Hand-over note after the visit to the rental firm

They lend complete welding stations to metal shops and want a six-axis, hollow-wrist arc welding robot on its own floor plate, 3,000 a year. Borrowers crash these machines and tear off outside torch cables. A fitter must be able to change any motor on site with hand tools, without parting a joint.

What they ask for:
- Tool load 3 kg, its centre up to 100 mm beyond the tool face and 100 mm off its axis.
- At least 1.25 m from the turning axis to the wrist centre, and 300° of turning.
- Short moves at 180°/s on the three main axes and 360°/s on the wrist axes.
- The wire tip returns within ±0.1 mm.
- Forearm no wider than 200 mm, to pass between fixture posts.
- The floor plate, feet included, stands on an 800 × 1,200 mm pallet. The whole unit weighs no more than 230 kg without wire.
- On board: a 300 mm reel to EN ISO 544 with 15 kg of wire, a 3.4 kg feeder, and a loose spare feeder.
- If power fails, every axis holds. Running into the end of the turn at full speed may cost a cheap part, never the arm or its base.
- Spatter and grinding dust all day.

What it must fit:
- Their pedestals, used without the plate: four M16 bolts on a 260 mm square.
- Their tools: six M4 screws on a 70 mm circle.
- Their torch: 44 mm shank, 26 mm cable, 350 A, up to 113 V peak, insulated from the arm.
- Their controllers: 200 V three-phase, 1.5 kW.

Price: they'll pay about €19,000 without controller, so it must cost us under €10,000 to make.

Our side: we are a machine builder with a machining shop. We cut gears but can't grind tooth flanks, and our only press stands on the bench.

## Design

**What the brief loads onto each axis**

The tool's centre lies 300 mm below the bend axis and, with a 30 mm wrist offset, up to 130 mm to the side. That is a lever of 327 mm, so 3 × 9.81 × 0.327 = 9.6 N m. About 4 kg of wrist adds 5 N m. Bend and roll therefore each need about 15 N m. Twist needs 3 × 9.81 × 0.1 = 2.9 N m. With estimated link masses and a feeder at the elbow, the shoulder holds about 430 N m at full stretch and the elbow about 120.

**1. Reach without a long forearm**

The shoulder stands 150 mm ahead of the turning axis. The lower arm is 614 mm long, and the wrist centre lies 640 mm ahead of the elbow and 200 above it. Reach is 150 + 614 + √(640² + 200²) = 1,435 mm.

The lower arm is one-sided. Two cheeks would need a second bearing where motor 2 sits. The harness climbs on the arm's outer face.

**2. Keep the wire's weight off the arm**

A full reel weighs 15.7 kg. At the elbow it would add 15.7 × 9.81 × 0.614 = 95 N m to a shoulder that has none to spare, so it rides on the turning head. The feeder sits behind the elbow, close to the torch.

**3. A torch cable led through the arm**

The cable enters the elbow from the rear, runs through a 40 mm tube, lies in a forked forearm and leaves through a 42 mm passage in the wrist.

The alternative is a closed forearm with all wrist motors at the elbow. It needs two more hollow shafts round the cable tube, a larger roll bearing and hollow gearing at the wrist. Instead, motors 5 and 6 lie crosswise under the cable and drive belts in the two prongs. Over the belt covers the forearm is 180 mm wide.

The price is that four 4 mm motor leads must twist through ±150°. They do so between the 42.4 mm tube and the 52 mm bore of the roll shaft.

**4. Main joints that survive borrowers**

Cycloidal reducers, 120 to 1, spread a shock over many pins; a strain wave cup has only its thin wall. Axes 1 and 2 share one size and axis 3 has the next smaller. Axes 1 and 3 share a 750 W motor. Fewer types mean better prices and fewer spares.

| Axis | Motor × ratio × efficiency | Usable continuously |
|---|---|---|
| Turn | 2.4 × 120 × 0.8 | 230 N m |
| Shoulder | 4.8 × 120 × 0.8 = 461 | 412 N m (gear limit) |
| Elbow | 2.4 × 120 × 0.8 = 230 | 167 N m (gear limit) |
| Roll | 0.32 × 78.6 × 0.72 | 18 N m |
| Bend | 0.32 × 70 × 0.72 | 16 N m |
| Twist | 0.32 × 48.8 = 15.6 before losses | 6 N m (gear limit) |

Every motor has a brake.

**5. No play, though we can't grind teeth**

Roll and bend use size 17 strain wave sets. Six M3 screws at about 3.5 kN hold each cup: 6 × 3,500 × 0.15 × 0.0095 = 30 N m, less than the 34 N m peak at the bend axis. A friction foil raises the coefficient to 0.5 and the grip to 100 N m.

Roll also has a 70 to 110 tooth spur pair, which moves the drive clear of the cable. Its teeth are hardened and not ground, so they are cut with room for distortion. A spring-loaded second gear takes up that room. Five springs of 204 N at 23 mm give 23.5 N m, or 37 N m at the roll axis.

A strain wave set with a 42 mm hole would be several sizes larger and dearer, so twist uses a belt, a bought ground bevel pair and a 17 to 83 tooth spur pair. We hob the spur pair last, in steel already at 30 HRC, so no quench distorts it. Both pairs have 0.04 mm of play: 0.04/41.5 + 0.04/(12.8 × 4.88) = 0.0016 rad, or about 0.1 mm in all at the wire.

**6. A turning stop that bends**

A soft S355 pin, 22 mm thick, hangs from the head, and its buffer meets a rib on the base half a degree past ±170°. Taken at 355 MPa, the pin yields at 22³/6 × 355 = 630 N m, which on a 34 mm lever is 19 kN. A hardened pin would pass more force into the castings. One M8 screw holds it, and it comes out downward with the head in place.

**7. Cables that turn with the joints**

Round the base, the harness rolls in a 42 mm channel lined with PET. Over the elbow the loop closes to a radius of 34 mm, so the 16 and 14 mm trunks each split into two 10 mm strands there. Motors 3 to 6 take their leads from a junction under the elbow's side cap.

Welding cable and gas hose climb outside the lower arm's guard. Bare, they would stand 17 mm proud of it, where a post can catch them. A bent cover of 2 mm aluminium, 254 mm long, stands over them on four spacers.

**8. Welding current stays at the torch**

A 4 mm phenolic disc, a ceramic pin and cupped bushes part the torch from the arm. Shoulder bushes insulate the feeder, and an acetal block carries the live wire outlet.

**Making**

- Base: sand-cast grey iron. It never moves, so cheap weight is acceptable there.
- Turntable, head, lower arm, elbow casing, forearm and wrist: sand-cast A356. At 3,000 a year patterns and cores cost little, and cores form the cable rooms. This asks for draft, generous radii and machined pads.
- Two belt covers and the side cap: die-cast A380 with 3 mm walls. They are open shells, so simple dies pay back.
- Shafts and own gears: turned and hobbed steel. Round housings, rings and flanges: turned from bar.
- Spool covers: moulded ABS.
- Plates and brackets: laser-cut, bent where needed.
- Bought: motors, reducers, bearings, seals, belts, pulleys, bevel pair, plugs, feeder and torch.

**Assembly and service**

1. Screw reducer 1 into the base from above, and set the base on the plate's dowels.
2. Join turntable and head, tie the harness's loop under them, lower them on, and screw them down through the motor well.
3. Fit motor 1, reducer 2, motor 2 and the lower arm, in that order.
4. Build the elbow casing on the bench and mount it.
5. Build wrist and forearm on the bench. Where no anvil reaches, bearings slide into place on retaining compound.
6. Screw the forearm to the roll shaft from behind, then fit the roll drive.
7. Lay the rest of the harness and fit the cover over welding cable and gas hose, then fit feeder, reel and torch. Strap the spare feeder to the plate last.

Motors 1 to 4 come off from outside. Motors 5 and 6 come out behind the belt covers, and unplug under a hatch below the torch cable. Prop the arm first, because the brake leaves with the motor. That prop is still to be designed. It must hold shoulder, elbow or wrist wherever it stopped, whichever way it would fall, with a margin over the estimated 430, 120 and 15 N m. Where it bears on each link, and how long it must be on plate and pedestal, has to be worked out.

**Check against the brief**

- Load 3 kg: met at twist, 2.9 N m against 6. Bend and roll have only 1 to 3 N m in hand on estimated masses, without the torch cable's pull or the losses in belt and spur pair; these have to be summed before release, and the torque tested. The elbow has about 120 N m against 167. At the shoulder, full stretch asks about 430 N m. The arm can stay there: 412 rates the reducer's life in turning, its peak is 1,029, and holding takes 430 / 120 = 3.6 N m of the motor's 4.8. Lifting slowly from there takes 430 / (120 × 0.8) = 4.5 N m, which leaves 7% on estimated masses; the motor's heat is to be tested.
- Reach: met, 1,435 mm against 1,250. Turning: met, 340° against 300°.
- Speed: met within the motors' limits. The shoulder's 200°/s asks 4,000 rpm of 5,000; roll's 410°/s asks 5,370 of 6,000. These are for short moves only.
- ±0.1 mm: to be tested. Twist play takes about half of it.
- Forearm: met, 180 mm of 200. Plate on its pallet: met, 676 × 784 mm over the feet, on 800 × 1,200.
- Mass: met at an estimated 206 kg of 230.
- Pedestal (four M16 on a 260 mm square), tool circle (six M4 on 70 mm), torch shank (44 mm in a 44.04 mm bore) and cable (26 mm through 38 at the narrowest), reel (300 mm in a 310 mm cover) and both feeders (3.4 kg each): met. Insulation at 113 V: to be tested. 350 A: torch and inlet are rated for it; the copper section of the 15 mm welding cable has to be set, and its heat under the cover tested.
- Spatter and dust: the gear rooms are sealed, but motor 1 stands in a well that is open at the top and rear; to be tested.
- Holding without power: every motor has a brake; holding at full stretch is to be tested.
- Turning crash: the pin's yield is calculated; a full-speed crash is to be tested.
- Motor change: missed until there is a prop. The layout lets every motor out; the change is still to be timed.
- Torch cable safe from being torn off: missed above the prongs, where its slack stands out.
- 1.5 kW: lifting at full stretch at 180°/s takes 430 × 3.14 / 0.8 = 1,690 W from motor 2 alone. Whether the controllers give that for a short move must be asked of the firm; the mean is to be tested over a welding cycle.
- Cost: not costed; the parts list must be priced against the €10,000. Shared motors, reducers and strain wave sets, sand castings and catalogue belts serve it.

Weak spots, all but the last still open:
- Shoulder and elbow have rubber stops at one end only, good for teaching speed; roll, bend and twist have none. Elsewhere the controller must stop the arm. An overrun can crush someone, so shoulder and elbow need stops at each end that hold at full speed. That need is missed: the stops' size, and the strength of the castings behind them, have to be worked out. On the plate the shoulder can't use its range to 155°: it stands 525 mm above the floor, and the elbow would hang 614 × cos 25° = 556 mm below it. There the controller's limit must be 125°, where the model still has 155°; that leaves the elbow's axis 525 − 614 × cos 55° = 173 mm above the floor; the controller must also keep forearm and feeder off the floor at every elbow angle. With the head straight ahead, the lower arm's cable cover would meet the spare feeder at 151° too, which only the plate carries; with the head turned toward it, the arm would meet it some 15° sooner, still past the 125°. The forward stop must act before the elbow touches.
- The torch cable's slack bows some 70 mm above the prongs and can still be caught. A hoop across the prongs must cover the bow and clear the bending wrist. Its height has to be found by trial: from 90° to 180° of bend the straight way from the trough to the wrist's mouth shrinks from 386 to 255 mm, and the slack moves with it. Welding cable and gas hose are covered along the lower arm's guard only; their loops at shoulder and elbow must move freely and, like the wire conduit, stay exposed. These too can still be caught, and the firm hasn't yet been asked whether it takes that.
- Above 37 N m the roll pair's springs give way, so a hard stop lets its play through. The controller must keep welding moves below that.
- The elbow loop bends its strands on only 3.4 diameters; its life is to be tested, and the loop widened if cores break early.
- The twist gears have little in hand at peak torque, an estimated 720 MPa against 750. The stress has to be worked out to ISO 6336; if it comes out too high, motor 6's current limit must come down.
- Bending the wrist also turns the twist train, which the controller must correct.
- The spare feeder must come off for transport. Standing free, its 3.4 kg would slide off the plate if that were forgotten, so a steel strap ties it down; a screwdriver opens it.

The model that follows has no prop, no full-speed stops for shoulder and elbow, and no hoop. All three hold up its release.

design.py (build123d, millimetres) builds the pieces and their assembly, and ends with product, the parts list, where each made piece names the folder of its shop programs. Its other words: bodies: what moves as one, the first standing still; joins: how the copies of a body hold; joints: a tree, each at 0 in the pose drawn; couples: gears, screws, belts and cables; cables: drawn only; order: each copy with the way it comes from, and how far; show: about six seconds of the product at work; stands: false if it is held, hung or bolted down; mounted: what a wall, door or bench holds; yearly: how many are made in a year; spec: the ratings, loads, sizes and flows of such a product; turn: leaves its place by turning; drives: what moves each axis; tools: tool points with their payload. Part 1 of 5:

FILE: design.py
"""Six-axis hollow-wrist arc welding robot on its floor plate. Each link is drawn in its own frame: x forward, y left, z up."""
import math
from functools import cache
from typing import NamedTuple

from build123d import *


# ---------------------------------------------------------------- skeleton
PLATE_W, PLATE_T, PLATE_X = 676, 15, -30
FOOT_LEG, FOOT_T = 60, 6
SHOULDER_X, SHOULDER_Z, ARM_LENGTH, ROLL_Z, WRIST_X, TWIST_X, FLANGE_Z = 150, 450, 614, 200, 640, 30, -200
POSE = dict(turn=-3, shoulder=-11, elbow=0, roll=0, bend=5, twist=0)
LIMITS = dict(turn=(-170, 170), shoulder=(-90, 155), elbow=(-85, 150), roll=(-150, 150), bend=(-45, 180), twist=(-200, 200))

BASE = Pos(0, 0, FOOT_LEG + PLATE_T)
HEAD = BASE * Rot(0, 0, POSE["turn"])
ARM = HEAD * Pos(SHOULDER_X, 0, SHOULDER_Z) * Rot(0, POSE["shoulder"], 0)
CASING = ARM * Pos(0, 0, ARM_LENGTH) * Rot(0, -POSE["elbow"], 0)
FOREARM = CASING * Pos(0, 0, ROLL_Z) * Rot(POSE["roll"], 0, 0)
WRIST = FOREARM * Pos(WRIST_X, 0, 0) * Rot(0, -POSE["bend"], 0)
TOOL = WRIST * Pos(TWIST_X, 0, 0) * Rot(0, 0, POSE["twist"])

# ---------------------------------------------------------------- shapes that many pieces use
FRONT, REAR, LEFT, RIGHT, UP, DOWN = (1, 0, 0), (-1, 0, 0), (0, 1, 0), (0, -1, 0), (0, 0, 1), (0, 0, -1)
CUT = Mode.SUBTRACT
DRAFT, LEAD_IN = math.tan(math.radians(1.5)), 0.5
EDGE_BREAK = 0.3  # cut edges that a hand meets are broken by so much on the mill, or tumbled


def facing(way, x=0, y=0, z=0):
    return Plane((x, y, z), x_dir=LEFT if way[0] else FRONT, z_dir=way)


def outline(circles, inset=0):
    """The face inside a band drawn anticlockwise round circles (x, y, r); a negative r is a hollow, 0 a sharp corner."""
    circles = [(Vector(x, y), r - inset) for x, y, r in circles]
    pairs = list(zip(circles, circles[1:] + circles[:1]))
    heads = [math.atan2(b.Y - a.Y, b.X - a.X) + math.asin((r - s) / (b - a).length) for (a, r), (b, s) in pairs]
    on = lambda centre, r, head: centre + Vector(math.sin(head), -math.cos(head)) * r
    edges = []
    for k, ((a, r), (b, s)) in enumerate(pairs):
        if r:
            sweep = (heads[k] - heads[k - 1]) % math.tau - math.tau * (r < 0)
            edges.append(Edge.make_three_point_arc(*(on(a, r, heads[k - 1] + sweep * f) for f in (0, 0.5, 1))))
        edges.append(Edge.make_line(on(a, r, heads[k]), on(b, s, heads[k])))
    return Face(Wire(edges))


def oblong(x0, x1, y0, y1, r=0):
    return [(x0 + r, y0 + r, r), (x1 - r, y0 + r, r), (x1 - r, y1 - r, r), (x0 + r, y1 - r, r)]


def stadium(d, stretch):
    return [(-stretch / 2, 0, d / 2), (stretch / 2, 0, d / 2)]


def slab(circles, z0, z1, at=Plane.XY, inset=0):
    return Solid.extrude(at.offset(z0) * outline(circles, inset), at.z_dir * (z1 - z0))


def tapered(circles, levels, at=Plane.XY, edges=(0, 0)):
    """An outline drawn through levels (height, inset), with a radius on its first and last rim."""
    solid = Solid.make_loft([at.offset(z) * outline(circles, inset).outer_wire() for z, inset in levels], ruled=True)
    for r, (z, _) in zip(edges, (levels[0], levels[-1])):
        if r:
            solid = solid.fillet(r, [e for e in solid.edges() if abs(at.to_local_coords(e @ 0.5).Z - z) < 1e-4])
    return solid


def across(sections):
    """A body with straight flanks through outlines in x and z, each at its y."""
    return Solid.make_loft([Plane.XZ.offset(-y) * outline(circles).outer_wire() for y, circles in sections], ruled=True)


def turned(profile, at=Plane.XY):
    """A profile of corners (diameter, height) or (diameter, height, fillet), revolved about the plane's normal."""
    with BuildPart() as part:
        with BuildSketch(Plane(at.origin, x_dir=at.x_dir, z_dir=-at.y_dir)) as half:
            with BuildLine():
                Polyline([(p[0] / 2, p[1]) for p in profile], close=True)
            make_face()
            for d, z, r in (p for p in profile if len(p) > 2):
                fillet(half.vertices().sort_by_distance((d / 2, z))[0], r)
        revolve(axis=Axis(at.origin, at.z_dir))
    return part.solid()


def rod(d, z0, z1, at=Plane.XY):
    return Solid.make_cylinder(d / 2, abs(z1 - z0), at.offset(min(z0, z1)))


def even(rows, count):
    """Rows at even steps, on curves that pass through the given ones and never overshoot them."""
    rates = [[(v - u) / (b[0] - a[0]) for u, v in zip(a, b)] for a, b in zip(rows, rows[1:])]
    slopes = [rates[0], *([2 * p * q / (p + q) if p * q > 0 else 0 for p, q in zip(a, b)] for a, b in zip(rates, rates[1:])), rates[-1]]
    for i in range(count):
        s = rows[0][0] + (rows[-1][0] - rows[0][0]) * i / (count - 1)
        k = max(j for j in range(len(rates)) if rows[j][0] <= s)
        h = rows[k + 1][0] - rows[k][0]
        t = (s - rows[k][0]) / h
        yield [(1 + 2 * t) * (1 - t) ** 2 * a + t * (1 - t) ** 2 * h * p + t * t * (3 - 2 * t) * b + t * t * (t - 1) * h * q
               for a, b, p, q in zip(rows[k], rows[k + 1], slopes[k], slopes[k + 1])]


def flowing(rows, at=Plane.XY, wall=0, count=12):
    """A smooth body through rows (height, x0, x1, y0, y1, corner radius), drafted along y from the parting y = 0."""
    wires = []
    for z, x0, x1, y0, y1, r in even(rows, count):
        x0, x1, y0, y1, r = x0 + wall, x1 - wall, y0 + wall, y1 - wall, max(r - wall, 4)
        low, high = -(y0 + r) * DRAFT, (y1 - r) * DRAFT
        corners = [(x0 + r + low, y0 + r, r), (x1 - r - low, y0 + r, r), (x1, 0, 0), (x1 - r - high, y1 - r, r), (x0 + r + high, y1 - r, r), (x0, 0, 0)]
        wires.append(at.offset(z) * outline(corners).outer_wire())
    return Solid.make_loft(wires)


def blend(casting, r):
    """A fillet where the body added last meets the rest."""
    fillet(casting.edges(Select.NEW), r)


def stepped(steps, lead=0.4):
    """Corners of a run of steps (diameter, from, to), with a lead-in on each edge that stands out; a negative lead makes it a bore."""
    corners = []
    for k, (d, z0, z1) in enumerate(steps):
        before, after = (abs(lead) * (not 0 <= j < len(steps) or (d - steps[j][0]) / lead > 2.2) for j in (k - 1, k + 1))
        corners += [(d - 2 * lead, z0)] * bool(before) + [(d, z0 + before), (d, z1 - after)] + [(d - 2 * lead, z1)] * bool(after)
    return corners


def sleeve(outside, inside=()):
    """A round piece from the steps of its outside and of its bore."""
    bore = stepped(inside, -0.4) if inside else [(0, outside[0][1]), (0, outside[-1][2])]
    return turned(stepped(outside) + bore[::-1])


class Bore(NamedTuple):
    """A milled bore: the plane of its mouth, looking out, and its steps (diameter, depth), the widest first. The mouth has a lead-in, and so has each sunk diameter in seats."""
    mouth: Plane
    steps: list
    lead: float = LEAD_IN
    seats: tuple = ()

    def solid(self):
        corners, top = [], 0
        for d, depth in self.steps:
            lead = LEAD_IN * (d in self.seats) if top else self.lead
            corners, top = corners + [(d + 2 * lead, top)] * bool(lead) + [(d, top - lead), (d, -depth)], -depth
        return turned([(0, 0), *corners, (0, top)], self.mouth)


def strip(path, t, r, y0, y1):
    """Sheet of thickness t along a path of corners (x, z) in its middle, bent with the inside radius r."""
    with BuildPart() as sheet:
        with BuildSketch(Plane.XZ.offset(-y1)):
            with BuildLine():
                FilletPolyline(path, radius=r + t / 2)
            trace(line_width=t)
        extrude(amount=y1 - y0, dir=RIGHT)
    return sheet.solid()


def hat(half, height, foot, t):
    return [(-half - foot, t / 2), (-half - t / 2, t / 2), (-half - t / 2, height + t / 2), (half + t / 2, height + t / 2), (half + t / 2, t / 2), (half + foot, t / 2)]


def polar(r, degrees):
    return r * math.cos(math.radians(degrees)), r * math.sin(math.radians(degrees))


# ---------------------------------------------------------------- screws: ISO 4762, class 12.9, metric coarse
# Screws are set with thread locker, grease plugs with thread sealant, covers and housings on liquid gasket; none of these is drawn
PITCH = {3: 0.5, 4: 0.7, 5: 0.8, 6: 1, 8: 1.25, 10: 1.5, 12: 1.75, 16: 2}
CLEARANCE = {3: 3.4, 4: 4.5, 5: 5.5, 6: 6.6, 8: 9, 10: 11, 12: 13.5, 16: 18}
HEAD_D = {3: 5.5, 4: 7, 5: 8.5, 6: 10, 8: 13, 10: 16, 12: 18, 16: 24}
KEY_AF = {3: 2.5, 4: 3, 5: 4, 6: 5, 8: 6, 10: 8, 12: 10, 16: 14}


class Screws(NamedTuple):
    """A set of screws: grip is what lies under the head, at are points on the tapped face, way points to the heads, sunk is the counterbore's depth."""
    m: int
    length: float
    grip: float
    way: tuple
    at: list
    sunk: float = 0

    @property
    def thread(self):
        return self.length - self.grip + 2 * PITCH[self.m]

    @property
    def drilled(self):
        return self.thread + 2 * PITCH[self.m]

    def planes(self):
        return [Plane(p, z_dir=self.way) for p in self.at]

    def tapped(self):
        core = self.m - PITCH[self.m]
        hole = turned([(0, 0), (self.m, 0), (self.m, -self.thread), (core, -self.thread), (core, -self.drilled), (0, -self.drilled - 0.3 * core)])
        return [plane * hole for plane in self.planes()]

    def cleared(self):
        holes = [rod(CLEARANCE[self.m], 0, self.grip, plane) for plane in self.planes()]
        return holes + [rod(HEAD_D[self.m] + 1, self.grip, self.grip + self.sunk, plane) for plane in self.planes() if self.sunk]

    def seen_from(self, plane):
        way = plane.to_local_coords(plane.origin + Vector(self.way))
        return self._replace(way=tuple(round(v) for v in way), at=[tuple(plane.to_local_coords(Vector(p))) for p in self.at])

    def threads(self, depth=None):
        return [{"male": False, "d": self.m, "pitch": PITCH[self.m], "from": p, "to": Vector(p) - Vector(self.way) * (depth or self.thread)} for p in self.at]

    def fitted(self, *frames):
        return [frame * plane.offset(self.grip).location * make_cap_screw(self.m, self.length) for frame in frames for plane in self.planes()]


class Port(NamedTuple):
    """A port that a set screw closes, drawn up where the thread ends: its size, the plane of its mouth, its depth, and how far the screw is sunk."""
    m: int
    mouth: Plane
    depth: float
    sunk: float = 0.5

    @property
    def thread(self):
        return self.sunk + self.m - 0.2

    def solid(self):
        return rod(self.m, -self.thread, 0, self.mouth) + rod(self.m - PITCH[self.m], -self.depth, 0, self.mouth)

    def fitted(self, frame):
        return frame * self.mouth.offset(-self.sunk).location * make_set_screw(self.m, self.m)


def radial(d, degrees, z):
    """The plane that looks outward from a round face."""
    return Plane((*polar(d / 2, degrees), z), z_dir=(*polar(1, degrees), 0))


def ring(at, pcd, angles, start=0):
    """Points on a bolt circle: so many, evenly spaced, or at the angles listed."""
    angles = [start + 360 * k / angles for k in range(angles)] if isinstance(angles, int) else angles
    return [tuple(at.from_local_coords(polar(pcd / 2, a))) for a in angles]


@cache
def make_cap_screw(m, length):
    with BuildPart() as screw:
        add(turned([(0, -length), (0.8 * m, -length), (m, 0.1 * m - length), (m, 0), (HEAD_D[m], 0), (HEAD_D[m], 0.9 * m), (HEAD_D[m] - 0.2 * m, m), (0, m)]))
        with BuildSketch(Plane.XY.offset(m)):
            RegularPolygon(KEY_AF[m] / 2, 6, major_radius=False)
        extrude(amount=-0.55 * m, mode=CUT)
    return screw.part


# ---------------------------------------------------------------- teeth
# What each gear of a pair is thinned by. The roll pair has room for its hardening, since its scissor gear takes up the play. The spur pair of axis 6 is hobbed to size
# in bar that comes heat-treated to 30 HRC, and sees no quench after: its flanks bear 510 MPa at rated and 720 at peak torque, against 750 for good.
BACKLASH, ROLL_BACKLASH, FINE_BACKLASH = 0.06, 0.09, 0.02


def half_tooth(module, teeth, r, backlash=BACKLASH):
    """Half the angle that a 20 degree involute tooth takes at radius r."""
    involute = lambda a: math.tan(a) - a
    pressure, pitch_r = math.radians(20), module * teeth / 2
    return math.degrees((math.pi * module / 2 - backlash) / (2 * pitch_r) + involute(pressure) - involute(math.acos(min(pitch_r * math.cos(pressure) / r, 1))))


def tooth_gaps(module, teeth, z0, z1, backlash=BACKLASH):
    """What the hob takes from a blank; a tooth points along x."""
    pitch_r, edges = module * teeth / 2, []
    root, tip = pitch_r - 1.25 * module, pitch_r + 1.1 * module
    foot = max(root, pitch_r * math.cos(math.radians(20)))
    for k in range(teeth):
        on = lambda r, side, step=0: polar(r, 360 * (k + step) / teeth + side * half_tooth(module, teeth, r, backlash))
        edges += [Edge.make_three_point_arc(*(on(r, side) for r in (foot, (foot + tip) / 2, tip))) for side in (-1, 1)]
        edges += [Edge.make_line(on(root, side), on(foot, side)) for side in (-1, 1) if foot > root]
        edges += [Edge.make_line(on(tip, -1), on(tip, 1)), Edge.make_line(on(root, 1), on(root, -1, 1))]
    return Solid.extrude(Plane.XY.offset(z0) * Face(Wire.make_circle(tip + 1), [Wire(edges)]), (0, 0, z1 - z0))


# ---------------------------------------------------------------- outer bodies of the castings
BASE_W, BASE_FLANGE_T, BASE_D, BASE_H = 310, 18, 296, 166
BOX_X, BOX_W, BOX_H = -238, 220, 135
STOP_ANGLE, STOP_R, STOP_W = -120, 176, 28
STOP_RIB = oblong(120, STOP_R + 18, -STOP_W / 2, STOP_W / 2, 6)
STOP_FOOT = [(110, -76, 8), (147, -26, 8), (147, 26, 8), (110, 76, 8)]  # spreads the blow over the drum

TABLE_D, TABLE_Z, HEAD_Z, HEAD_FLANGE_T = 308, 168, 184, 14
BARREL_D, BARREL_Y = 196, (-21, 55)
NECK_ROWS = [(190, -20, 134, -104, 104, 70), (235, -10, 170, -88, 92, 58), (290, 15, 206, -50, 68, 32), (350, 42, 231, -24, 49, 16),
             (410, 54, 243, -18, 42, 12), (450, 56, 245, -18, 42, 12)]
SHROUD_ROWS = [(189, -128, 96, -126, 126, 100), (240, -122, 92, -118, 118, 80), (300, -112, 86, -98, 98, 52), (345, -100, 78, -78, 78, 34)]
SHROUD_RIM_R, SHROUD_BLEND = 3, 10  # the neck's rear, which the arm's weight pulls on, runs into the shroud without a notch
LUG_Y, LUG_Z, PAD_LUG_Z, DOG_BOSS_Z = 208, (194, 228), 358, 258
LUG_FACE = oblong(-40, 112, *LUG_Z, 5)

HUB_D, HUB_Y = 196, (-45, -85)
TOP_HUB_D, TOP_HUB_Y = 152, (-78, -114)
SCOOP_R, SCOOP_GAP, HUB_BLEND, TOP_HUB_BLEND = 12, 9, 3, 6  # the beam runs into each hub on radii, and the scoop's wall stands off the hub for them
ARM_ROWS = [(30, -81, -48, 68, 8), (70, -112, -48, 63, 10), (110, -142, -49, 59, 12), (150, -162, -62, 56, 13), (195, -172, -92, 54, 14),
            (250, -174, -105, 53, 14), (350, -174, -108, 51, 14), (450, -172, -110, 49, 14), (505, -163, -96, 48, 13), (550, -148, -83, 49, 12),
            (600, -128, -81, 52, 10)]  # height, outer y, inner y, half width, corner radius
ALONG_ARM = Plane((0, 0, 0), x_dir=LEFT, z_dir=UP)

CASING_X = (20, 125)
CASING_ROWS = [(-122, 81, 257), (-52, 80, 264), (0, 79, 265.5), (52, 80, 264), (122, 81.5, 257)]  # y, bottom, top
GABLE_X, GABLE_ROWS = (88, 122), [(-116, 251), (-50, 289), (0, 290.5), (50, 289), (116, 251)]  # y, top
GABLE_TOP = facing(UP, sum(GABLE_X) / 2, 0, 287.5)  # milled flat
REAR_PAD_X, REAR_PAD, REAR_PAD_RIDGE = 14, (-54, 118, 84, 246), 3  # face; from and to in y and z; what draft adds at the parting
ELBOW_OUTLINE = [(0, 0, 84), (62, 58, 52), (100, 120, 16), (48, 120, 16), (10, 108, -22)]
ELBOW_Y, ELBOW_MOTOR_Y, HOOD_Y = -58, 5, 110
HOOD_ROOM = [(-150, -150, 10), (150, -150, 10), (150, -26, 10), (80, -10, -4), (64, 46, 28), (-8, 78, -4), (-22, 140, 10), (-150, 140, 10)]
ROLL_BOSS_D, ROLL_FACE_X = 156, 132
CAP_OUTLINE, CAP_Y, CAP_DEPTH = oblong(28, 121, 82, 256, 16), -122, 54

FORK_X, TIP_R, FORK_Y, SEAM_Y, COVER_DEPTH = 150, 52.5, 56.5, 70, 20
PRONG = [(225, -68, 25), (300, 507, 600), (WRIST_X, 0, TIP_R), (330, 398, -400), (225, -27, 25)]
FORK_ROWS = [(168, -63, 63, 63, 58), (205, -86, 46, 66, 36), (270, -89, 29, 66, 20), (345, -88, 23, 66, 12), (420, -80, 22, 66, 7),
             (525, -65, 26, 66, 6)]  # x, bottom, top, half width, corner radius
ALONG_FORK = Plane((0, 0, 0), x_dir=UP, z_dir=FRONT)
FORK_SLOT = [(440, 0, 52), (530, -FORK_Y, 0), (720, -FORK_Y, 0), (720, FORK_Y, 0), (530, FORK_Y, 0)]
TROUGH, TROUGH_Z = [(212, -16, 22), (275, -30, 22), (450, -30, 20), (450, 30, 20), (275, 30, 22), (212, 16, 22)], -21

EAR_Y, RIGHT_EAR_Y, LEFT_EAR_Y = 21.5, 55, 46
RIGHT_EAR = [(0, 0, 37), (-72.5, -122, -60), (-2.5, -158, 10), (16, -158, 10), (38, -116, 10), (237, -42, -200)]
LEFT_EAR = [(0, 0, 39), (2, -122, 10), (16, -122, 10), (36, -66, -10), (41, -48, 6)]
EAR_BRIDGE = oblong(29, 37.5, -48, -24, 3)  # ties the ears together in front of the torch cable
DRUM_TOP_Z, WRIST_FOOT_Z, GEAR_COVER_Z = -113, (-160, -172), -189
WRIST_FOOT = [(0, -40, 15), (50, -20, 32), (83, 0, 0), (50, 20, 32), (10, 20, 32), (-23, 0, 0)]
TWIST_AXIS = facing(UP, TWIST_X)
DRUM_LUG, DRUM_LUG_Y = oblong(18, 40, DRUM_TOP_Z - 6, DRUM_TOP_Z + 11, 3), (28, 39)  # at the foot of the left ear
FOOT_BOSS, FOOT_BOSS_D = facing(RIGHT, 0, -59, -165.5), 11


@cache
def base_skin():
    with BuildPart() as skin:
        add(tapered(oblong(-BASE_W / 2, BASE_W / 2, -BASE_W / 2, BASE_W / 2, 14), [(0, 0), (BASE_FLANGE_T, 0.6)], edges=(0, 3)))
        add(turned([(0, 1), (BASE_D + 10, 1), (BASE_D + 10, BASE_FLANGE_T - 1), (BASE_D, BASE_FLANGE_T + 2, 4), (BASE_D - 6, BASE_H), (0, BASE_H)]))
        add(tapered(oblong(BOX_X, -40, -BOX_W / 2, BOX_W / 2, 12), [(0, 0), (BOX_H, 3)], edges=(0, 6)))  # connector box
        blend(skin, 3)
        for shape in (STOP_FOOT, STOP_RIB):  # the stop of axis 1
            add(tapered(shape, [(0, -3), (BASE_H, 0)]).rotate(Axis.Z, STOP_ANGLE))
    return skin.solid()


@cache
def head_skin():
    top = HEAD_Z + HEAD_FLANGE_T
    with BuildPart() as skin:
        add(flowing(SHROUD_ROWS, count=8))
        fillet(skin.faces().sort_by(Axis.Z)[-1].edges(), SHROUD_RIM_R)
        add(flowing(NECK_ROWS))
        fillet([edge for edge in skin.edges(Select.NEW) if edge.center().Z > top], SHROUD_BLEND)
        add(turned([(0, HEAD_Z), (TABLE_D, HEAD_Z), (TABLE_D, top, 4), (0, top + 6)]))
        blend(skin, 5)
        add(turned([(0, BARREL_Y[0]), (BARREL_D - 1, BARREL_Y[0], 4), (BARREL_D, 0), (BARREL_D - 3, BARREL_Y[1], 9), (0, BARREL_Y[1])],
                   Plane((SHOULDER_X, 0, SHOULDER_Z), x_dir=UP, z_dir=LEFT)))
        blend(skin, 8)
        add(across([(40, oblong(-60, 118, LUG_Z[0] - 4, LUG_Z[1] + 12, 5)), (LUG_Y, LUG_FACE)]))  # shelf for stop dog and spool bracket
        blend(skin, 5)
        add(across([(45, oblong(58, 113, 210, DOG_BOSS_Z + 4, 8)), (180, oblong(64, 110, 214, DOG_BOSS_Z + 1, 8))]))  # boss round the stop dog's socket
        add(across([(-62, oblong(-22, 26, 296, PAD_LUG_Z + 4, 6)), (-108, oblong(-16, 20, 334, PAD_LUG_Z + 2, 6))]))  # carries the stop of axis 2
        blend(skin, 6)
        add(tapered(oblong(SHOULDER_X - 12, SHOULDER_X + 26, SHOULDER_Z + 86, SHOULDER_Z + 116, 5), [(15, 0.5), (0, 0), (-14, 0.5)], Plane.XZ, (3, 3)))  # lug on the barrel
        blend(skin, 5)
    return skin.solid()


@cache
def lower_arm_skin():
    with BuildPart() as skin:
        add(flowing([(z, y0, y1, -w, w, r) for z, y0, y1, w, r in ARM_ROWS], ALONG_ARM, count=24))
        for z, d, (inner, outer), r in ((0, HUB_D, HUB_Y, HUB_BLEND), (ARM_LENGTH, TOP_HUB_D, TOP_HUB_Y, TOP_HUB_BLEND)):
            axis, scoop_d = facing(RIGHT, z=z), d + 2 * SCOOP_GAP
            add(turned([(0, -inner), (d, -inner), (d, -outer, 3), (0, -outer)], axis))
            blend(skin, r)
            add(turned([(0, -outer), (scoop_d, -outer, SCOOP_R), (scoop_d + 4, -outer + 25), (d + 60, 200), (0, 200)], axis), mode=CUT)  # scoop over the screw ring
        add(tapered(oblong(HUB_Y[1] + 5, HUB_Y[0] - 2, 48, 84, 5), [(30, 0), (80, 1.5)], facing(FRONT), (0, 3)))  # lug on the hub
    return skin.solid()


def casing_section(y, z0, z1):
    return oblong(CASING_X[0] + abs(y) * DRAFT, CASING_X[1] - abs(y) * DRAFT, z0, z1, 16)


@cache
def casing_skin():
    x1 = CASING_X[1]
    with BuildPart() as skin:
        add(tapered(ELBOW_OUTLINE, [(-ELBOW_Y, -ELBOW_Y * DRAFT), (0, 0), (-HOOD_Y, HOOD_Y * DRAFT)], Plane.XZ, (5, 2)))
        add(tapered(HOOD_ROOM, [(-ELBOW_MOTOR_Y, 0), (-HOOD_Y - 5, -2)], Plane.XZ), mode=CUT)
        box = across([(row[0], casing_section(*row)) for row in CASING_ROWS])
        add(box.fillet(8, box.faces().sort_by(Axis.Y)[-1].edges()))
        blend(skin, 8)
        add(across([(y, oblong(GABLE_X[0] + abs(y) * DRAFT, GABLE_X[1] - abs(y) * DRAFT, 225, top, 5)) for y, top in GABLE_ROWS]))
        blend(skin, 6)
        y0, y1, z0, z1 = REAR_PAD
        add(across([(y, oblong(REAR_PAD_X, 50, z0 - slope, z1 + slope)) for y, slope in ((y0, 0), (0, REAR_PAD_RIDGE), (y1, 0))]))
        add(turned([(0, x1 - 12), (ROLL_BOSS_D + 10, x1 - 12), (ROLL_BOSS_D, ROLL_FACE_X, 2), (0, ROLL_FACE_X)], facing(FRONT, z=ROLL_Z)))
        blend(skin, 6)
    return skin.solid()


def fork_gap():
    """The room between the prongs and the trough in which the torch cable lies."""
    return slab(FORK_SLOT, -120, 90) + tapered(TROUGH, [(TROUGH_Z, 1), (90, -2)], edges=(14, 0))


@cache
def forearm_skin():
    with BuildPart() as skin:
        add(flowing([(x, z0, z1, -w, w, r) for x, z0, z1, w, r in FORK_ROWS], ALONG_FORK, count=20))
        add(turned([(0, FORK_X), (138, FORK_X), (138, FORK_X + 12, 2), (132, FORK_X + 16), (131, FORK_X + 28, 3), (0, FORK_X + 30)], ALONG_FORK))
        blend(skin, 6)
        add(tapered(PRONG, [(-SEAM_Y, 0), (0, -SEAM_Y * DRAFT), (SEAM_Y, 0)], Plane.XZ))
        blend(skin, 3)
        add(fork_gap(), mode=CUT)
        add(turned([(0, LEFT_EAR_Y + 2), (86, LEFT_EAR_Y + 2, 3), (100, FORK_Y + 1), (0, FORK_Y + 1)], facing(LEFT, WRIST_X)))  # boss round reducer 5
        blend(skin, 4)
    return skin.solid()


@cache
def wrist_skin():
    top, (foot, sole) = DRUM_TOP_Z, WRIST_FOOT_Z
    with BuildPart() as skin:
        add(turned([(0, top + 1), (88, top - 0.7, 4), (90, top - 18), (97, top - 21, 2), (98, foot - 4), (0, foot - 4)], TWIST_AXIS))
        add(slab(WRIST_FOOT, sole, foot + 2) & slab([(-60, sole, 0), (60, sole, 0), (60, foot, 0), (0, foot + 60 * DRAFT, 0), (-60, foot, 0)], -40, 100, facing(FRONT)))
        add(tapered(RIGHT_EAR, [(EAR_Y, -1), (RIGHT_EAR_Y, 0)], Plane.XZ, (2, 8)))
        add(tapered(LEFT_EAR, [(-EAR_Y, -0.7), (-LEFT_EAR_Y, 0)], Plane.XZ, (3, 2)))
        add(slab(EAR_BRIDGE, -EAR_Y - 2.5, EAR_Y + 2.5, Plane.XZ))
        add(tapered(DRUM_LUG, [(-DRUM_LUG_Y[0], 0), (-DRUM_LUG_Y[1], 0.4)], Plane.XZ, (1.5, 1.5)))
        add(turned([(0, 0), (FOOT_BOSS_D, 0), (FOOT_BOSS_D + 1, -8), (0, -8)], FOOT_BOSS))
    return skin.solid()


# ---------------------------------------------------------------- servo motors: flange on z = 0, shaft toward +z, plugs toward +y
class Servo(NamedTuple):
    frame: float
    pilot: float
    screws: Screws
    stator: float
    brake: float
    encoder: float
    shaft: float
    plug: float

    def __hash__(self):
        return hash(self.frame)

    @property
    def plug_d(self):
        return min(self.frame / 4, 25), min(self.frame / 5, 18)

    def plugs(self):
        """Power and encoder connector: the end of the mated plug on a large motor, the socket's face on a small one."""
        return [(0, self.frame / 2 + self.plug, -self.stator - self.brake / 2), (0, self.frame / 2 + self.plug, -self.stator - self.brake - self.encoder / 2)]


SHOULDER_SERVO = Servo(110, 95, Screws(8, 25, 12, DOWN, ring(Plane.XY, 130, 4, 45)), 82, 34, 34, 19, 26)
MAIN_SERVO = Servo(100, 95, Screws(6, 20, 10, DOWN, ring(Plane.XY, 115, 4, 45)), 72, 34, 34, 19, 30)
WRIST_SERVO = Servo(40, 30, Screws(4, 10, 5, DOWN, ring(Plane.XY, 46, 2, 45)), 55, 26, 22, 10, 3)
PLUG_NOSE, PLUG_WALL, PLUG_H, PLUG_TAIL = 6, 1.5, 4.5, 10  # low angled plugs of the small motors
PLUG_TOP, LATCH_T, LATCH_W, LATCH_BARB = 9, 0.9, 4, 0.5  # a latch hooks under the socket's collar
MAIN_SHAFT_L, MAIN_KEY_W, MAIN_KEY_R, MAIN_KEYWAY_R = 40, 6, 12, 12.3
D_SHAFT, D_FLAT, D_SHAFT_Z = 8, 3.3, (7, 18)  # the small drives' shaft ends: diameter, flat from the axis, from and to
END_WASHER, END_GAP = (3.2, 10, 1.5), 0.3  # a shaft ends this far inside its hub, so that the washer clamps the hub
END_SCREW = Screws(3, 6, END_WASHER[2] + END_GAP, UP, [(0, 0, -END_GAP)])


def servo_section(servo, z0, z1, less=0):
    """The motor's eight-sided body, which leaves room for a key at each flange screw."""
    corner = 2 * math.hypot(*servo.screws.at[0][:2]) - HEAD_D[servo.screws.m] - 2
    with BuildPart() as body:
        with BuildSketch(Plane.XY.offset(z0)) as section:
            Rectangle(servo.frame - less, servo.frame - less)
            Rectangle(corner - less, corner - less, rotation=45, mode=Mode.INTERSECT)
            fillet(section.vertices(), servo.frame / 25)
        extrude(amount=z1 - z0)
    return body.solid()


@cache
def make_motor_stator(servo):
    w, t = servo.frame, servo.screws.grip
    with BuildPart() as stator:
        add(slab(oblong(-w / 2, w / 2, -w / 2, w / 2, w / 14), -t, 0))
        add(servo_section(servo, -servo.stator, -t, 0.4))
        with Locations((0, 0, -(servo.stator + t) / 2)), PolarLocations(w / 2, 4), GridLocations(1, w / 8, 1, 3):  # cooling grooves
            Box(w / 20, w / 22, servo.stator - 2 * t, mode=CUT)
        add(sleeve([(servo.pilot - 0.03, -1, t / 2)]))
        add([rod(w / 2 + 1, t - servo.stator, -t), rod(servo.shaft + 0.06, -servo.stator, t), *servo.screws.cleared()], mode=CUT)
    return stator.part


def socket_bore(servo, k):
    return rod(servo.plug_d[k] - 2 * PLUG_WALL, -PLUG_NOSE, 0, facing(LEFT, *servo.plugs()[k]))


@cache
def make_angled_plug(d):
    collar, hook = -1.15 * d / 2, -WRIST_SERVO.plug / 2 - 0.03
    near, far = collar - 0.1, collar - 0.1 - LATCH_T
    with BuildPart() as plug:
        add(sleeve([(d - 2 * PLUG_WALL, 0.5 - PLUG_NOSE, 0), (d, 0, PLUG_TOP)]))
        add(rod(6.5, 0, PLUG_TAIL, facing(FRONT, z=PLUG_H)))
        with BuildSketch(Plane.XZ):
            Polygon((0, PLUG_TOP), (far, PLUG_TOP), (far, hook - 1.1), (near, hook - 1.1), (collar + LATCH_BARB, hook - 0.1), (collar + LATCH_BARB, hook), (near, hook),
                    (near, PLUG_TOP - 1.2), (0, PLUG_TOP - 1.2), align=None)
        extrude(amount=LATCH_W / 2, both=True)
    return plug.part


def motor_plug(servo, k):
    (_, top, z), d = servo.plugs()[k], servo.plug_d[k]
    return turned(stepped([(d, servo.frame / 3, top - servo.plug / 2), (1.15 * d, top - servo.plug / 2, top)], 0.3) + [(0, top), (0, servo.frame / 3)], facing(LEFT, z=z))


@cache
def make_motor_brake(servo):
    top = -servo.stator
    with BuildPart() as brake:
        add(servo_section(servo, top - servo.brake, top, -0.4))
        add(motor_plug(servo, 0))
        if servo is WRIST_SERVO:
            add(socket_bore(servo, 0), mode=CUT)
        add([rod(0.6 * servo.frame + 1, top - 6, top), rod(servo.shaft + 0.06, top - servo.brake, top)], mode=CUT)
    return brake.part


@cache
def make_motor_encoder(servo):
    top, d = -servo.stator - servo.brake, 0.82 * servo.frame
    with BuildPart() as encoder:
        add(turned([(0, top), (d, top), (d - 2, top - servo.encoder, d / 12), (0, top - servo.encoder)]))
        add(motor_plug(servo, 1))
        if servo is WRIST_SERVO:
            add(socket_bore(servo, 1), mode=CUT)
        add(rod(0.55 * servo.frame, top - 10, top), mode=CUT)
    return encoder.part


def flat(z0, z1, at=D_FLAT):
    return slab(oblong(at, at + 2, -4, 4), z0, z1)


def d_bore(z0, z1):
    return rod(D_SHAFT + 0.02, z0, z1) - flat(z0, z1, D_FLAT + 0.01)


def end_screw(z):
    return END_SCREW._replace(at=[(0, 0, z - END_GAP)])


@cache
def make_motor_rotor(servo):
    w, t, d, back = servo.frame, servo.screws.grip, servo.shaft, -servo.stator - servo.brake
    with BuildPart() as rotor:
        add(rod(d, back - 6, D_SHAFT_Z[0]))
        add(rod(w / 2, t - servo.stator + 0.05, -t - 0.05))  # magnets
        add(rod(0.6 * w, -servo.stator - 5, -servo.stator - 2))  # brake disc
        add(rod(0.5 * w, back - 6, back - 4))  # code disc
        if servo is WRIST_SERVO:
            add(sleeve([(D_SHAFT, D_SHAFT_Z[0] - 1, D_SHAFT_Z[1] - END_GAP)]))
            add([flat(*D_SHAFT_Z), *end_screw(D_SHAFT_Z[1]).tapped()], mode=CUT)
        else:
            add(sleeve([(d, 0, MAIN_SHAFT_L)]))
            add(slab(oblong(0, MAIN_KEY_R, -MAIN_KEY_W / 2 + 0.01, MAIN_KEY_W / 2 - 0.01), 10, 30))  # key DIN 6885, 6 x 6 x 20
            add(GEAR_THREAD.tapped(), mode=CUT)
    return rotor.part


GEAR_THREAD = Screws(5, 12, 0, UP, [(0, 0, MAIN_SHAFT_L)])


# ---------------------------------------------------------------- cycloidal reducers: carrier face on z = 0, motor toward -z
class Cycloid(NamedTuple):
    flange_d: float
    pilot_d: float
    carrier_d: float
    flange: tuple
    case: tuple
    module: float
    pin_circle: float
    pin_d: float
    throw: float
    pillar_d: float
    pillar_circle: float

    @property
    def crank_r(self):
        return self.module * (INPUT_TEETH + CRANK_TEETH) / 2

    @property
    def discs(self):
        middle = sum(self.case) / 2 - 2
        return middle - DISC_T - 0.75, middle + 0.75

    @property
    def gears(self):
        return self.case[1], self.case[1] + 7


INPUT_TEETH, CRANK_TEETH, PINS, DISC_T, MAIN_BEARING_W = 17, 51, 40, 9, 10
LARGE = Cycloid(190, 160, 140, (36, 56), (6, 66), 1.25, 138, 5, 1.2, 18, 74)
SMALL = Cycloid(145, 124, 108, (32, 49), (5, 57), 1, 107, 4, 0.9, 14, 66)
PILLARS = (50, 90, 130, 230, 270, 310)
MOTOR_WALL, CARRIER_WALL, CARRIER_PILOT = 34, 14, 4
MOTOR_SEAT = Pos(0, 0, -MOTOR_WALL)
INPUT_SEAL, GEAR_SEAL = (30, 42, 7), (5.7, 9, 1)
FOIL_T = 0.1  # a diamond-coated foil between two flanges raises their friction from 0.15 to 0.5
CORD, GROOVE_W, GROOVE_DEPTH, CARRIER_RING_D = 2, 2.7, 1.5, 38  # O-rings, squeezed 25%
CASE_RING_D = {size: size.pilot_d - GROOVE_DEPTH - CORD for size in (LARGE, SMALL)}  # as stretched into the groove
CARRIER_FOIL = {LARGE: (50, 98), SMALL: (48, 84)}
CARRIER_SCREWS = {size: Screws(m, 30, CARRIER_WALL, DOWN, ring(Plane.XY, size.pillar_circle, PILLARS)) for size, m in ((LARGE, 10), (SMALL, 8))}
CASE_SCREWS = {LARGE: Screws(8, 55, 40, UP, ring(Plane.XY.offset(LARGE.flange[1]), 175, 16, 11.25)),
               SMALL: Screws(6, 50, 36, UP, ring(Plane.XY.offset(SMALL.flange[1]), 135, 16, 11.25))}
SHAFT_END_Z = MAIN_SHAFT_L - MOTOR_WALL
GEAR_SCREW = {size: Screws(5, length, size.gears[1] + 1 + GEAR_SEAL[2] - SHAFT_END_Z, UP, [(0, 0, SHAFT_END_Z)]) for size, length in ((LARGE, 80), (SMALL, 70))}
INPUT_HUB_Z, INPUT_KEYWAY_Z = (-27, 12), -1
KEYWAY_RELIEF = (25.6, INPUT_KEYWAY_Z, INPUT_KEYWAY_Z + 3.15)  # groove into which the slotting tool runs out


def main_bearing_z(size):
    return size.discs[0] - 0.5 - MAIN_BEARING_W, size.discs[1] + DISC_T + 0.5


def case_ring_z(size):
    return (size.flange[1] + size.case[1]) / 2


@cache
def make_o_ring(d):
    with BuildPart() as o_ring:
        Torus((d + CORD) / 2, CORD / 2)
    return o_ring.part


def make_friction_foil(d, outer, screws):
    with BuildPart() as foil:
        with BuildSketch():
            Circle(outer / 2)
            Circle(d / 2, mode=CUT)
            with Locations([p[:2] for p in screws.at]):
                Circle(CLEARANCE[screws.m] / 2, mode=CUT)
        extrude(amount=FOIL_T)
    return foil.part


@cache
def make_reducer_case(size, tapped=True):
    (z0, z1), (low, high), m = size.case, main_bearing_z(size), CASE_SCREWS[size].m
    with BuildPart() as case:
        add(sleeve([(size.pilot_d - 0.04, z0, size.flange[0]), (size.flange_d, *size.flange), (size.pilot_d - 0.04, size.flange[1], z1)]))
        add([rod(size.pin_circle, z0, z1), rod(size.carrier_d + 0.2, z0, low), rod(size.carrier_d + 0.2, high, z1)], mode=CUT)
        add([rod(size.pilot_d - 8, z, z + MAIN_BEARING_W) for z in (low, high)], mode=CUT)
        add([rod(size.pin_d, low + MAIN_BEARING_W, high, Plane(p)) for p in ring(Plane.XY, size.pin_circle, PINS)])
        add([rod(m if tapped else CLEARANCE[m], size.flange[0] - size.flange[1], 0, plane) for plane in CASE_SCREWS[size].planes()], mode=CUT)
        with Locations((0, 0, case_ring_z(size) - GROOVE_W / 2)):
            add(rod(size.pilot_d, 0, GROOVE_W) - rod(size.pilot_d - 2 * GROOVE_DEPTH, 0, GROOVE_W), mode=CUT)
    return case.part


@cache
def make_main_bearing(size):
    with BuildPart() as bearing:
        add(sleeve([(size.pilot_d - 8, 0, MAIN_BEARING_W)], [(size.carrier_d - 8 + 0.06, 0, MAIN_BEARING_W)]))
    return bearing.part


@cache
def make_reducer_carrier(size):
    (low, high), d, top = main_bearing_z(size), size.carrier_d, size.case[1] - 0.1
    with BuildPart() as carrier:
        add(sleeve([(d - 0.04, FOIL_T, low - 0.03), (d - 8, low - 0.03, size.discs[0] - 0.1)]))
        add(sleeve([(d - 8, size.discs[1] + DISC_T + 0.1, high + MAIN_BEARING_W + 0.03), (d, high + MAIN_BEARING_W + 0.03, top)]))
        add([rod(size.pillar_d, low, high + 1, plane.reverse()) for plane in CARRIER_SCREWS[size].planes()])
        add([rod(INPUT_SEAL[0] + 3, 0, INPUT_HUB_Z[1] + 2), rod(22 * size.module, 0, top), *CARRIER_SCREWS[size].tapped()], mode=CUT)
        add([rod(size.pillar_d + 0.06, 8, top, facing(UP, side * size.crank_r)) for side in (1, -1)], mode=CUT)
        add(rod(CARRIER_RING_D + CORD + GROOVE_W, 0, GROOVE_DEPTH) - rod(CARRIER_RING_D + CORD - GROOVE_W, 0, GROOVE_DEPTH), mode=CUT)
    return carrier.part


@cache
def make_reducer_crank(size):
    with BuildPart() as crank:
        add(rod(size.module * (CRANK_TEETH + 2), *size.gears))
        add(tooth_gaps(size.module, CRANK_TEETH, *size.gears), mode=CUT)
        add(rod(size.pillar_d, 8.1, size.gears[0]))
        add([rod(size.pillar_d + 7, z, z + DISC_T, facing(UP, side * size.throw)) for z, side in zip(size.discs, (1, -1))])
    return crank.part


@cache
def make_reducer_disc(size):
    def lobe(t):
        centre = Vector(polar(size.pin_circle / 2, t)) - Vector(polar(size.throw, PINS * t))
        outward = (Vector(polar(size.pin_circle / 2, t)) - Vector(polar(size.throw * PINS, PINS * t))).normalized()
        return centre - outward * (size.pin_d / 2 + 0.15)

    with BuildPart() as disc:
        with BuildSketch():
            with BuildLine():
                for k in range(PINS - 1):
                    Spline([lobe(360 * (k + j / 12) / (PINS - 1)) for j in range(13)])
            make_face()
            Circle(12 * size.module, mode=CUT)
            with PolarLocations(size.crank_r, 2):
                Circle((size.pillar_d + 7.06) / 2, mode=CUT)
            with Locations(CARRIER_SCREWS[size].at):
                Circle(size.pillar_d / 2 + size.throw + 0.3, mode=CUT)
        extrude(amount=DISC_T)
    return disc.part


def input_gear_steps(size):
    teeth = size.gears[0] - 2
    return [(INPUT_SEAL[0], *INPUT_HUB_Z), (14 * size.module, INPUT_HUB_Z[1], teeth), (size.module * (INPUT_TEETH + 2), teeth, size.gears[1] + 1)]


def input_gear_bore(size):
    return [(MAIN_SERVO.shaft + 0.02, INPUT_HUB_Z[0], SHAFT_END_Z), (CLEARANCE[5], SHAFT_END_Z, size.gears[1] + 1)]


@cache
def make_input_gear(size):
    with BuildPart() as gear:
        add(sleeve(input_gear_steps(size), input_gear_bore(size)))
        add(tooth_gaps(size.module, INPUT_TEETH, *input_gear_steps(size)[-1][1:]), mode=CUT)
        add([slab(oblong(0, MAIN_KEYWAY_R, -MAIN_KEY_W / 2, MAIN_KEY_W / 2), INPUT_HUB_Z[0], INPUT_KEYWAY_Z), rod(*KEYWAY_RELIEF)], mode=CUT)
    return gear.part


def crank_places(size, angle):
    """The two cranks when the case stands at this angle to the carrier."""
    return [Pos(side * size.crank_r, 0, 0) * Rot(0, 0, PINS * angle) for side in (1, -1)]


def disc_places(size, angle):
    return [Pos(*polar(size.throw, PINS * angle + turn), z) * Rot(0, 0, turn) for z, turn in zip(size.discs, (0, 180))]


def input_place(angle):
    return Rot(0, 0, -PINS * angle * CRANK_TEETH / INPUT_TEETH)


def placed(screws, at):
    """A unit's screws, in the frame in which the unit stands at this plane."""
    way = at.from_local_coords(screws.way) - at.origin
    return screws._replace(way=tuple(round(v) for v in way), at=[tuple(at.from_local_coords(p)) for p in screws.at])


def motor_bore(unit):
    """Pilot of the motor, room for the carrier's screw heads, and seat of the input seal."""
    heads = MOTOR_WALL - CARRIER_WALL
    return Bore(unit.offset(-MOTOR_WALL).reverse(), [(MAIN_SERVO.pilot, heads), (INPUT_SEAL[1], heads + INPUT_SEAL[2]), (36, MOTOR_WALL)], seats=(INPUT_SEAL[1],))


def carrier_bore(size, unit, rim):
    return Bore(unit.offset(rim), [(size.pilot_d + 6, rim - CARRIER_PILOT), (size.carrier_d, rim)], seats=(size.carrier_d,))


def case_bore(size, unit):
    return Bore(unit.offset(size.flange[1]).reverse(), [(size.pilot_d, size.gears[1] + 8 - size.flange[1])])


# ---------------------------------------------------------------- bearings, seals and small standard parts: bore, outside, width
B685, B688, B6902, B6808, B6810, B6812, CROSSED_ROLLER = (5, 11, 5), (8, 16, 5), (15, 28, 7), (40, 52, 7), (50, 65, 7), (60, 78, 10), (80, 120, 16)
B608, BEARING_FLANGE = (8, 22, 7), (18, 1.1)  # the flange of an F688: diameter, width
TIGHT, SNUG = 0.01, 0.005  # interference of N7 seats and k5 journals; of journals up to 8 mm
THIN_SEAT_D = B6810[1] + 0.02  # H7: each 6810 is pressed on its journal on the bench, then slides into its blind seat on retaining compound
SLIDING = 0.01  # play of a journal that enters its bearing where no anvil reaches, on retaining compound
DIAMOND_PLAY, DIAMOND_LAND, DIAMOND_WAIST = {12: 0.07, 8: 0.04, 4: 0.02, 3: 0.02}, 0.2, 0.6  # play over the lands, by size; land and waist as shares of the diameter
SHIM_T = 0.3  # picked at assembly from 0.1 to 0.8, to nip a bearing or set its end play and the bevel pair's backlash
ROLL_SEAL, REAR_SEAL, UPPER_SEAL, LOWER_SEAL = (90, 110, 12), (80, 95, 8), (50, 60, 5), (60, 72, 5)
PAD_D, PAD_H, LONG_PAD_H = 25, 30, 40
PAD_STUD = Screws(8, 12, 0, UP, [(0, 0, 0)])
MARK_D, MARK_DEPTH = 3, 2.5  # home marks: a drilled pair at each joint lines up at its zero


@cache
def make_inner_ring(size):
    d, outer, w = size
    with BuildPart() as race:
        add(sleeve([(d + 0.33 * (outer - d), 0, w)], [(d, 0, w)]))
    return race.part


@cache
def make_outer_ring(size):
    d, outer, w = size
    lip, shield = d + 0.7 * (outer - d), d + 0.33 * (outer - d) + 0.06
    with BuildPart() as race:
        add(turned([(lip, 0), *stepped([(outer, 0, w)], 0.3), (lip, w), (lip, w - 0.3), (shield, w - 0.3), (shield, 0.3), (lip, 0.3)]))
    return race.part


def make_flanged_ring(size):
    with BuildPart() as race:
        add(make_outer_ring(size))
        add(make_washer(size[1] - 1, *BEARING_FLANGE))
    return race.part


@cache
def make_lip_seal(size):
    d, outer, w = size
    wall = (outer - d) / 4
    with BuildPart() as seal:
        add(turned([(d + 1, 0), (outer + 0.2, 0), (outer + 0.2, w), (outer - wall, w), (outer - wall, w / 3), (d + 1.5 * wall, w / 3), (d + wall, 0.9 * w), (d, 0.9 * w), (d, 0.7 * w)]))
    return seal.part


@cache
def make_washer(d, outer, t):
    with BuildPart() as washer:
        add(rod(outer, 0, t))
        Hole(d / 2)
    return washer.part


@cache
def make_nut(m, flats, height):
    with BuildPart() as nut:
        with BuildSketch():
            RegularPolygon(flats / 2, 6, major_radius=False)
        extrude(amount=height)
        add(turned([(m, 0), (flats, 0), (2 * flats, 0.3 * flats), (2 * flats, height - 0.3 * flats), (flats, height), (m, height)]), mode=Mode.INTERSECT)
    return nut.part


class Bush(NamedTuple):
    """An insulating shoulder bush: its collar stands on z = 0, its shank hangs below; a cup (bore, depth) on the collar shrouds the screw's head."""
    bore: float
    d: float
    length: float
    collar_d: float
    collar_t: float
    cup: tuple = ()


@cache
def make_insulating_bush(size):
    with BuildPart() as bush:
        add([rod(size.collar_d, 0, size.collar_t), rod(size.d, -size.length, 0)])
        if size.cup:
            with Locations((0, 0, size.collar_t)):
                add(make_washer(size.cup[0], size.collar_d, size.cup[1]))
        Hole(size.bore / 2)
    return bush.part

@cache
def make_grommet(d, wall, leads, stretch=0):
    """A split grommet for a hole d in a wall below z = 0, or for a slot that is longer along x by stretch; it grips the leads (x, diameter) or (x, diameter, y)."""
    profile = [(0, -wall - 1), (d, -wall - 1), (d + 2, -wall), (d + 0.8, -wall), (d + 0.8, 0), (d + 4, 0), (d + 4, 3, 1.5), (0, 3)]
    with BuildPart() as grommet:
        if stretch:
            shape = stadium(d, stretch)
            add([tapered(shape, [(-wall - 1, 0), (-wall, -1)]), slab(shape, -wall, 0, inset=-0.4), tapered(shape, [(0, -2), (3, -2)], edges=(0, 1.5))])
        else:
            add(turned(profile))
        for s, lead, *aside in leads:
            with Locations((s, sum(aside))):
                Hole(lead / 2)
    return grommet.part


@cache
def make_dowel(d, length):
    with BuildPart() as dowel:
        add(sleeve([(d, 0, length)]))
    return dowel.part


@cache
def make_diamond_dowel(d, length, stepped=None):
    """Above its pressed shank it bears on two lands, toward y. Along x it takes up 2.5 times its play, each way, in the distance between the holes.
    stepped: diameter and length of a thinner shank, which leaves a shoulder."""
    shank_d, shank = stepped or (d, length / 2 - END_GAP)
    land, waist = DIAMOND_LAND * d / 2, DIAMOND_WAIST * d / 2
    with BuildPart() as dowel:
        add(sleeve([(shank_d + TIGHT, 0, shank), (d - DIAMOND_PLAY[d], shank, length)]))
        with BuildSketch(Plane.XY.offset(shank)):
            Polygon((land, -d / 2), (d, -d / 2), (d, d / 2), (land, d / 2), (waist, 0), align=None)
            mirror(about=Plane.YZ)
        extrude(amount=length - shank, mode=CUT)
    return dowel.part


def diamond_place(dowels):
    """The second of two dowels, with x toward the first, round one."""
    return Plane(dowels[1], x_dir=Vector(dowels[0]) - Vector(dowels[1]), z_dir=UP)


@cache
def make_set_screw(m, length, tip=0.76):
    """tip is the share of the diameter that the point keeps."""
    with BuildPart() as screw:
        add(turned([(0, -length), (tip * m, -length), (m, (1 - tip) * m / 2 - length), (m, 0), (0, 0)]))
        with BuildSketch():
            RegularPolygon(m / 4, 6, major_radius=False)
        extrude(amount=-m / 2, mode=CUT)
    return screw.part


@cache
def make_stop_pad(height):
    with BuildPart() as pad:
        add(turned([(0, -PAD_STUD.length), (PAD_STUD.m, -PAD_STUD.length), (PAD_STUD.m, 0), (PAD_D, 0), (PAD_D, height, 3), (0, height)]))
    return pad.part


def pad_seat(at):
    return [rod(PAD_D + 3, 0, 6, at), *placed(PAD_STUD, at).tapped()]


def blind_hole(d, depth, at):
    return turned([(0, 2), (d, 2), (d, -depth), (0, -depth - 0.3 * d)], at)


def home_mark(at):
    return blind_hole(MARK_D, MARK_DEPTH, at)


@cache
def make_cable_block(size, r, leads):
    """A split rubber block (width, height, length) on z = 0, drawn as much larger as it is squeezed; it grips the leads (x, diameter) or (x, diameter, height over its middle)."""
    w, h, length = size
    with BuildPart() as block:
        add(slab(oblong(-w / 2 - 0.2, w / 2 + 0.2, 0, h + 0.4, r), -length / 2, length / 2, Plane.XZ))
        add([rod(d, -length, length, facing(LEFT, s, 0, h / 2 + sum(rise))) for s, d, *rise in leads], mode=CUT)
    return block.part


# ---------------------------------------------------------------- floor plate and base
PLATE_HOLES = {14: [(240, 315), (232, 240), (286, 275), (278, 246), (270, 200), (246, 166), (186, 200), (203, 134), (222, -315), (272, -268), (-70, -180),
                    (-180, -222), (-336, -244), (-294, -295), (270, 73),
                    (268, -292), (169, -174)],  # these two pass the spare feeder's strap
               11: [(186, 260), (214, 10), (275, -100), (268, -315), (-190, -176), (87, 314)]}
FOOT_HOLES, FOOT_HOLE_D = [(side * (PLATE_W / 2 - 25), 35) for side in (1, -1)], 14
ANCHOR_WASHER, ANCHOR_NUT = (17, 30, 3), (16, 24, 14.8)
ANCHORS = Screws(16, 55, BASE_FLANGE_T - 2 + ANCHOR_WASHER[2], UP, [(x, y, 0) for x in (130, -130) for y in (130, -130)])
ANCHOR_SPOT_D = 34
BASE_DOWEL, BASE_DOWELS = (12, 24), [(136, -90, 0), (-90, 136, 0)]  # round and diamond, tight in the plate; the base comes back onto them after a removal
BASE_DOWEL_SUNK, BASE_DOWEL_SHANKS = 13, (BASE_DOWEL[0], 8)
TURN_UNIT = facing(DOWN, z=166)
PEDESTAL_D, PEDESTAL_Z, BASE_WALL = 194, TURN_UNIT.origin.Z - LARGE.flange[1], 10
TURN_CASE_SCREWS = Screws(8, 35, LARGE.flange[1] - LARGE.flange[0], UP, placed(CASE_SCREWS[LARGE], TURN_UNIT).at)  # from above: reducer 1 comes off with the base bolted down
DECK_Z = PEDESTAL_Z - case_bore(LARGE, TURN_UNIT).steps[0][1] - BASE_WALL
CHANNEL_D, CHANNEL_Z, CHANNEL_FILLET = 278, 14, 3  # the harness of axis 1 rolls between this wall and the pedestal, on bonded slide liners
LINER_T, BOND, LINER_Z = 1, 0.1, CHANNEL_Z + CHANNEL_FILLET
LINER_SEAM = 1  # degrees left open at the rear
# Inside radius, top, and the window for the grease plug or the connector box: degrees each side of the seam, from, to.
INNER_LINER, OUTER_LINER = (PEDESTAL_D / 2 + BOND, 142, (7, 82, 104)), (CHANNEL_D / 2 - BOND - LINER_T, BASE_H - 3, (44, LINER_Z - 1, BOX_H - BASE_WALL))
PANEL_T, PANEL_Z = 4, 72
REAR_PANEL, REAR_PANEL_SIZE, REAR_WINDOW = facing(REAR, BOX_X + 5, 0, PANEL_Z), (196, 96), (184, 66)
SIDE_PANEL, SIDE_PANEL_SIZE, SIDE_WINDOW = facing(LEFT, -172, BOX_W / 2 - 5, 82), (100, 82), (74, 62)
REAR_PANEL_SCREWS = Screws(5, 10, PANEL_T, UP, [(x, y, 0) for x in (-85, 0, 85) for y in (-40, 40)])
SIDE_PANEL_SCREWS = Screws(5, 10, PANEL_T, UP, [(x, y, 0) for x in (-43, 43) for y in (-34, 34)])
SOCKET_X, SOCKET_D, SOCKET_W = (-68, 0, 68), 44.5, 50.8  # shell size 28, MIL-DTL-5015; 18 is left between the coupling nuts
SOCKET_SCREWS = Screws(3, 6, 3, UP, [(x, y, 0) for x in (-19.85, 19.85) for y in (-19.85, 19.85)])
SIGNAL_PINS, WELDING_PINS = ((0, 1, 1.6), (10, 6, 1.6), (20, 12, 1.6), (30, 18, 1.6)), ((12, 1, 13), (-16, 1, 5), (32, 6, 1.6))  # circle, count, diameter
POWER_PINS = ((0, 1, 2.4), (16, 9, 2.4), (30, 16, 1.6))  # size 12, 23 A: earth and motors 1 to 3; size 16, 13 A: motors 4 to 6 and the brakes
SOCKETS = [facing(UP, x, 0, PANEL_T) for x in SOCKET_X]
HARNESS_PLATE, HARNESS_PLATE_T, HARNESS_SPACER = oblong(-90, 88, -22, 22, 6), 3, (5.3, 10, 28)  # holds the fixed end of the harness behind the sockets
HARNESS_Z = -HARNESS_SPACER[2] - HARNESS_PLATE_T
HARNESS_SCREWS = Screws(5, 35, -HARNESS_Z, DOWN, [(x / 2, 0, 0) for x in SOCKET_X[::2]])
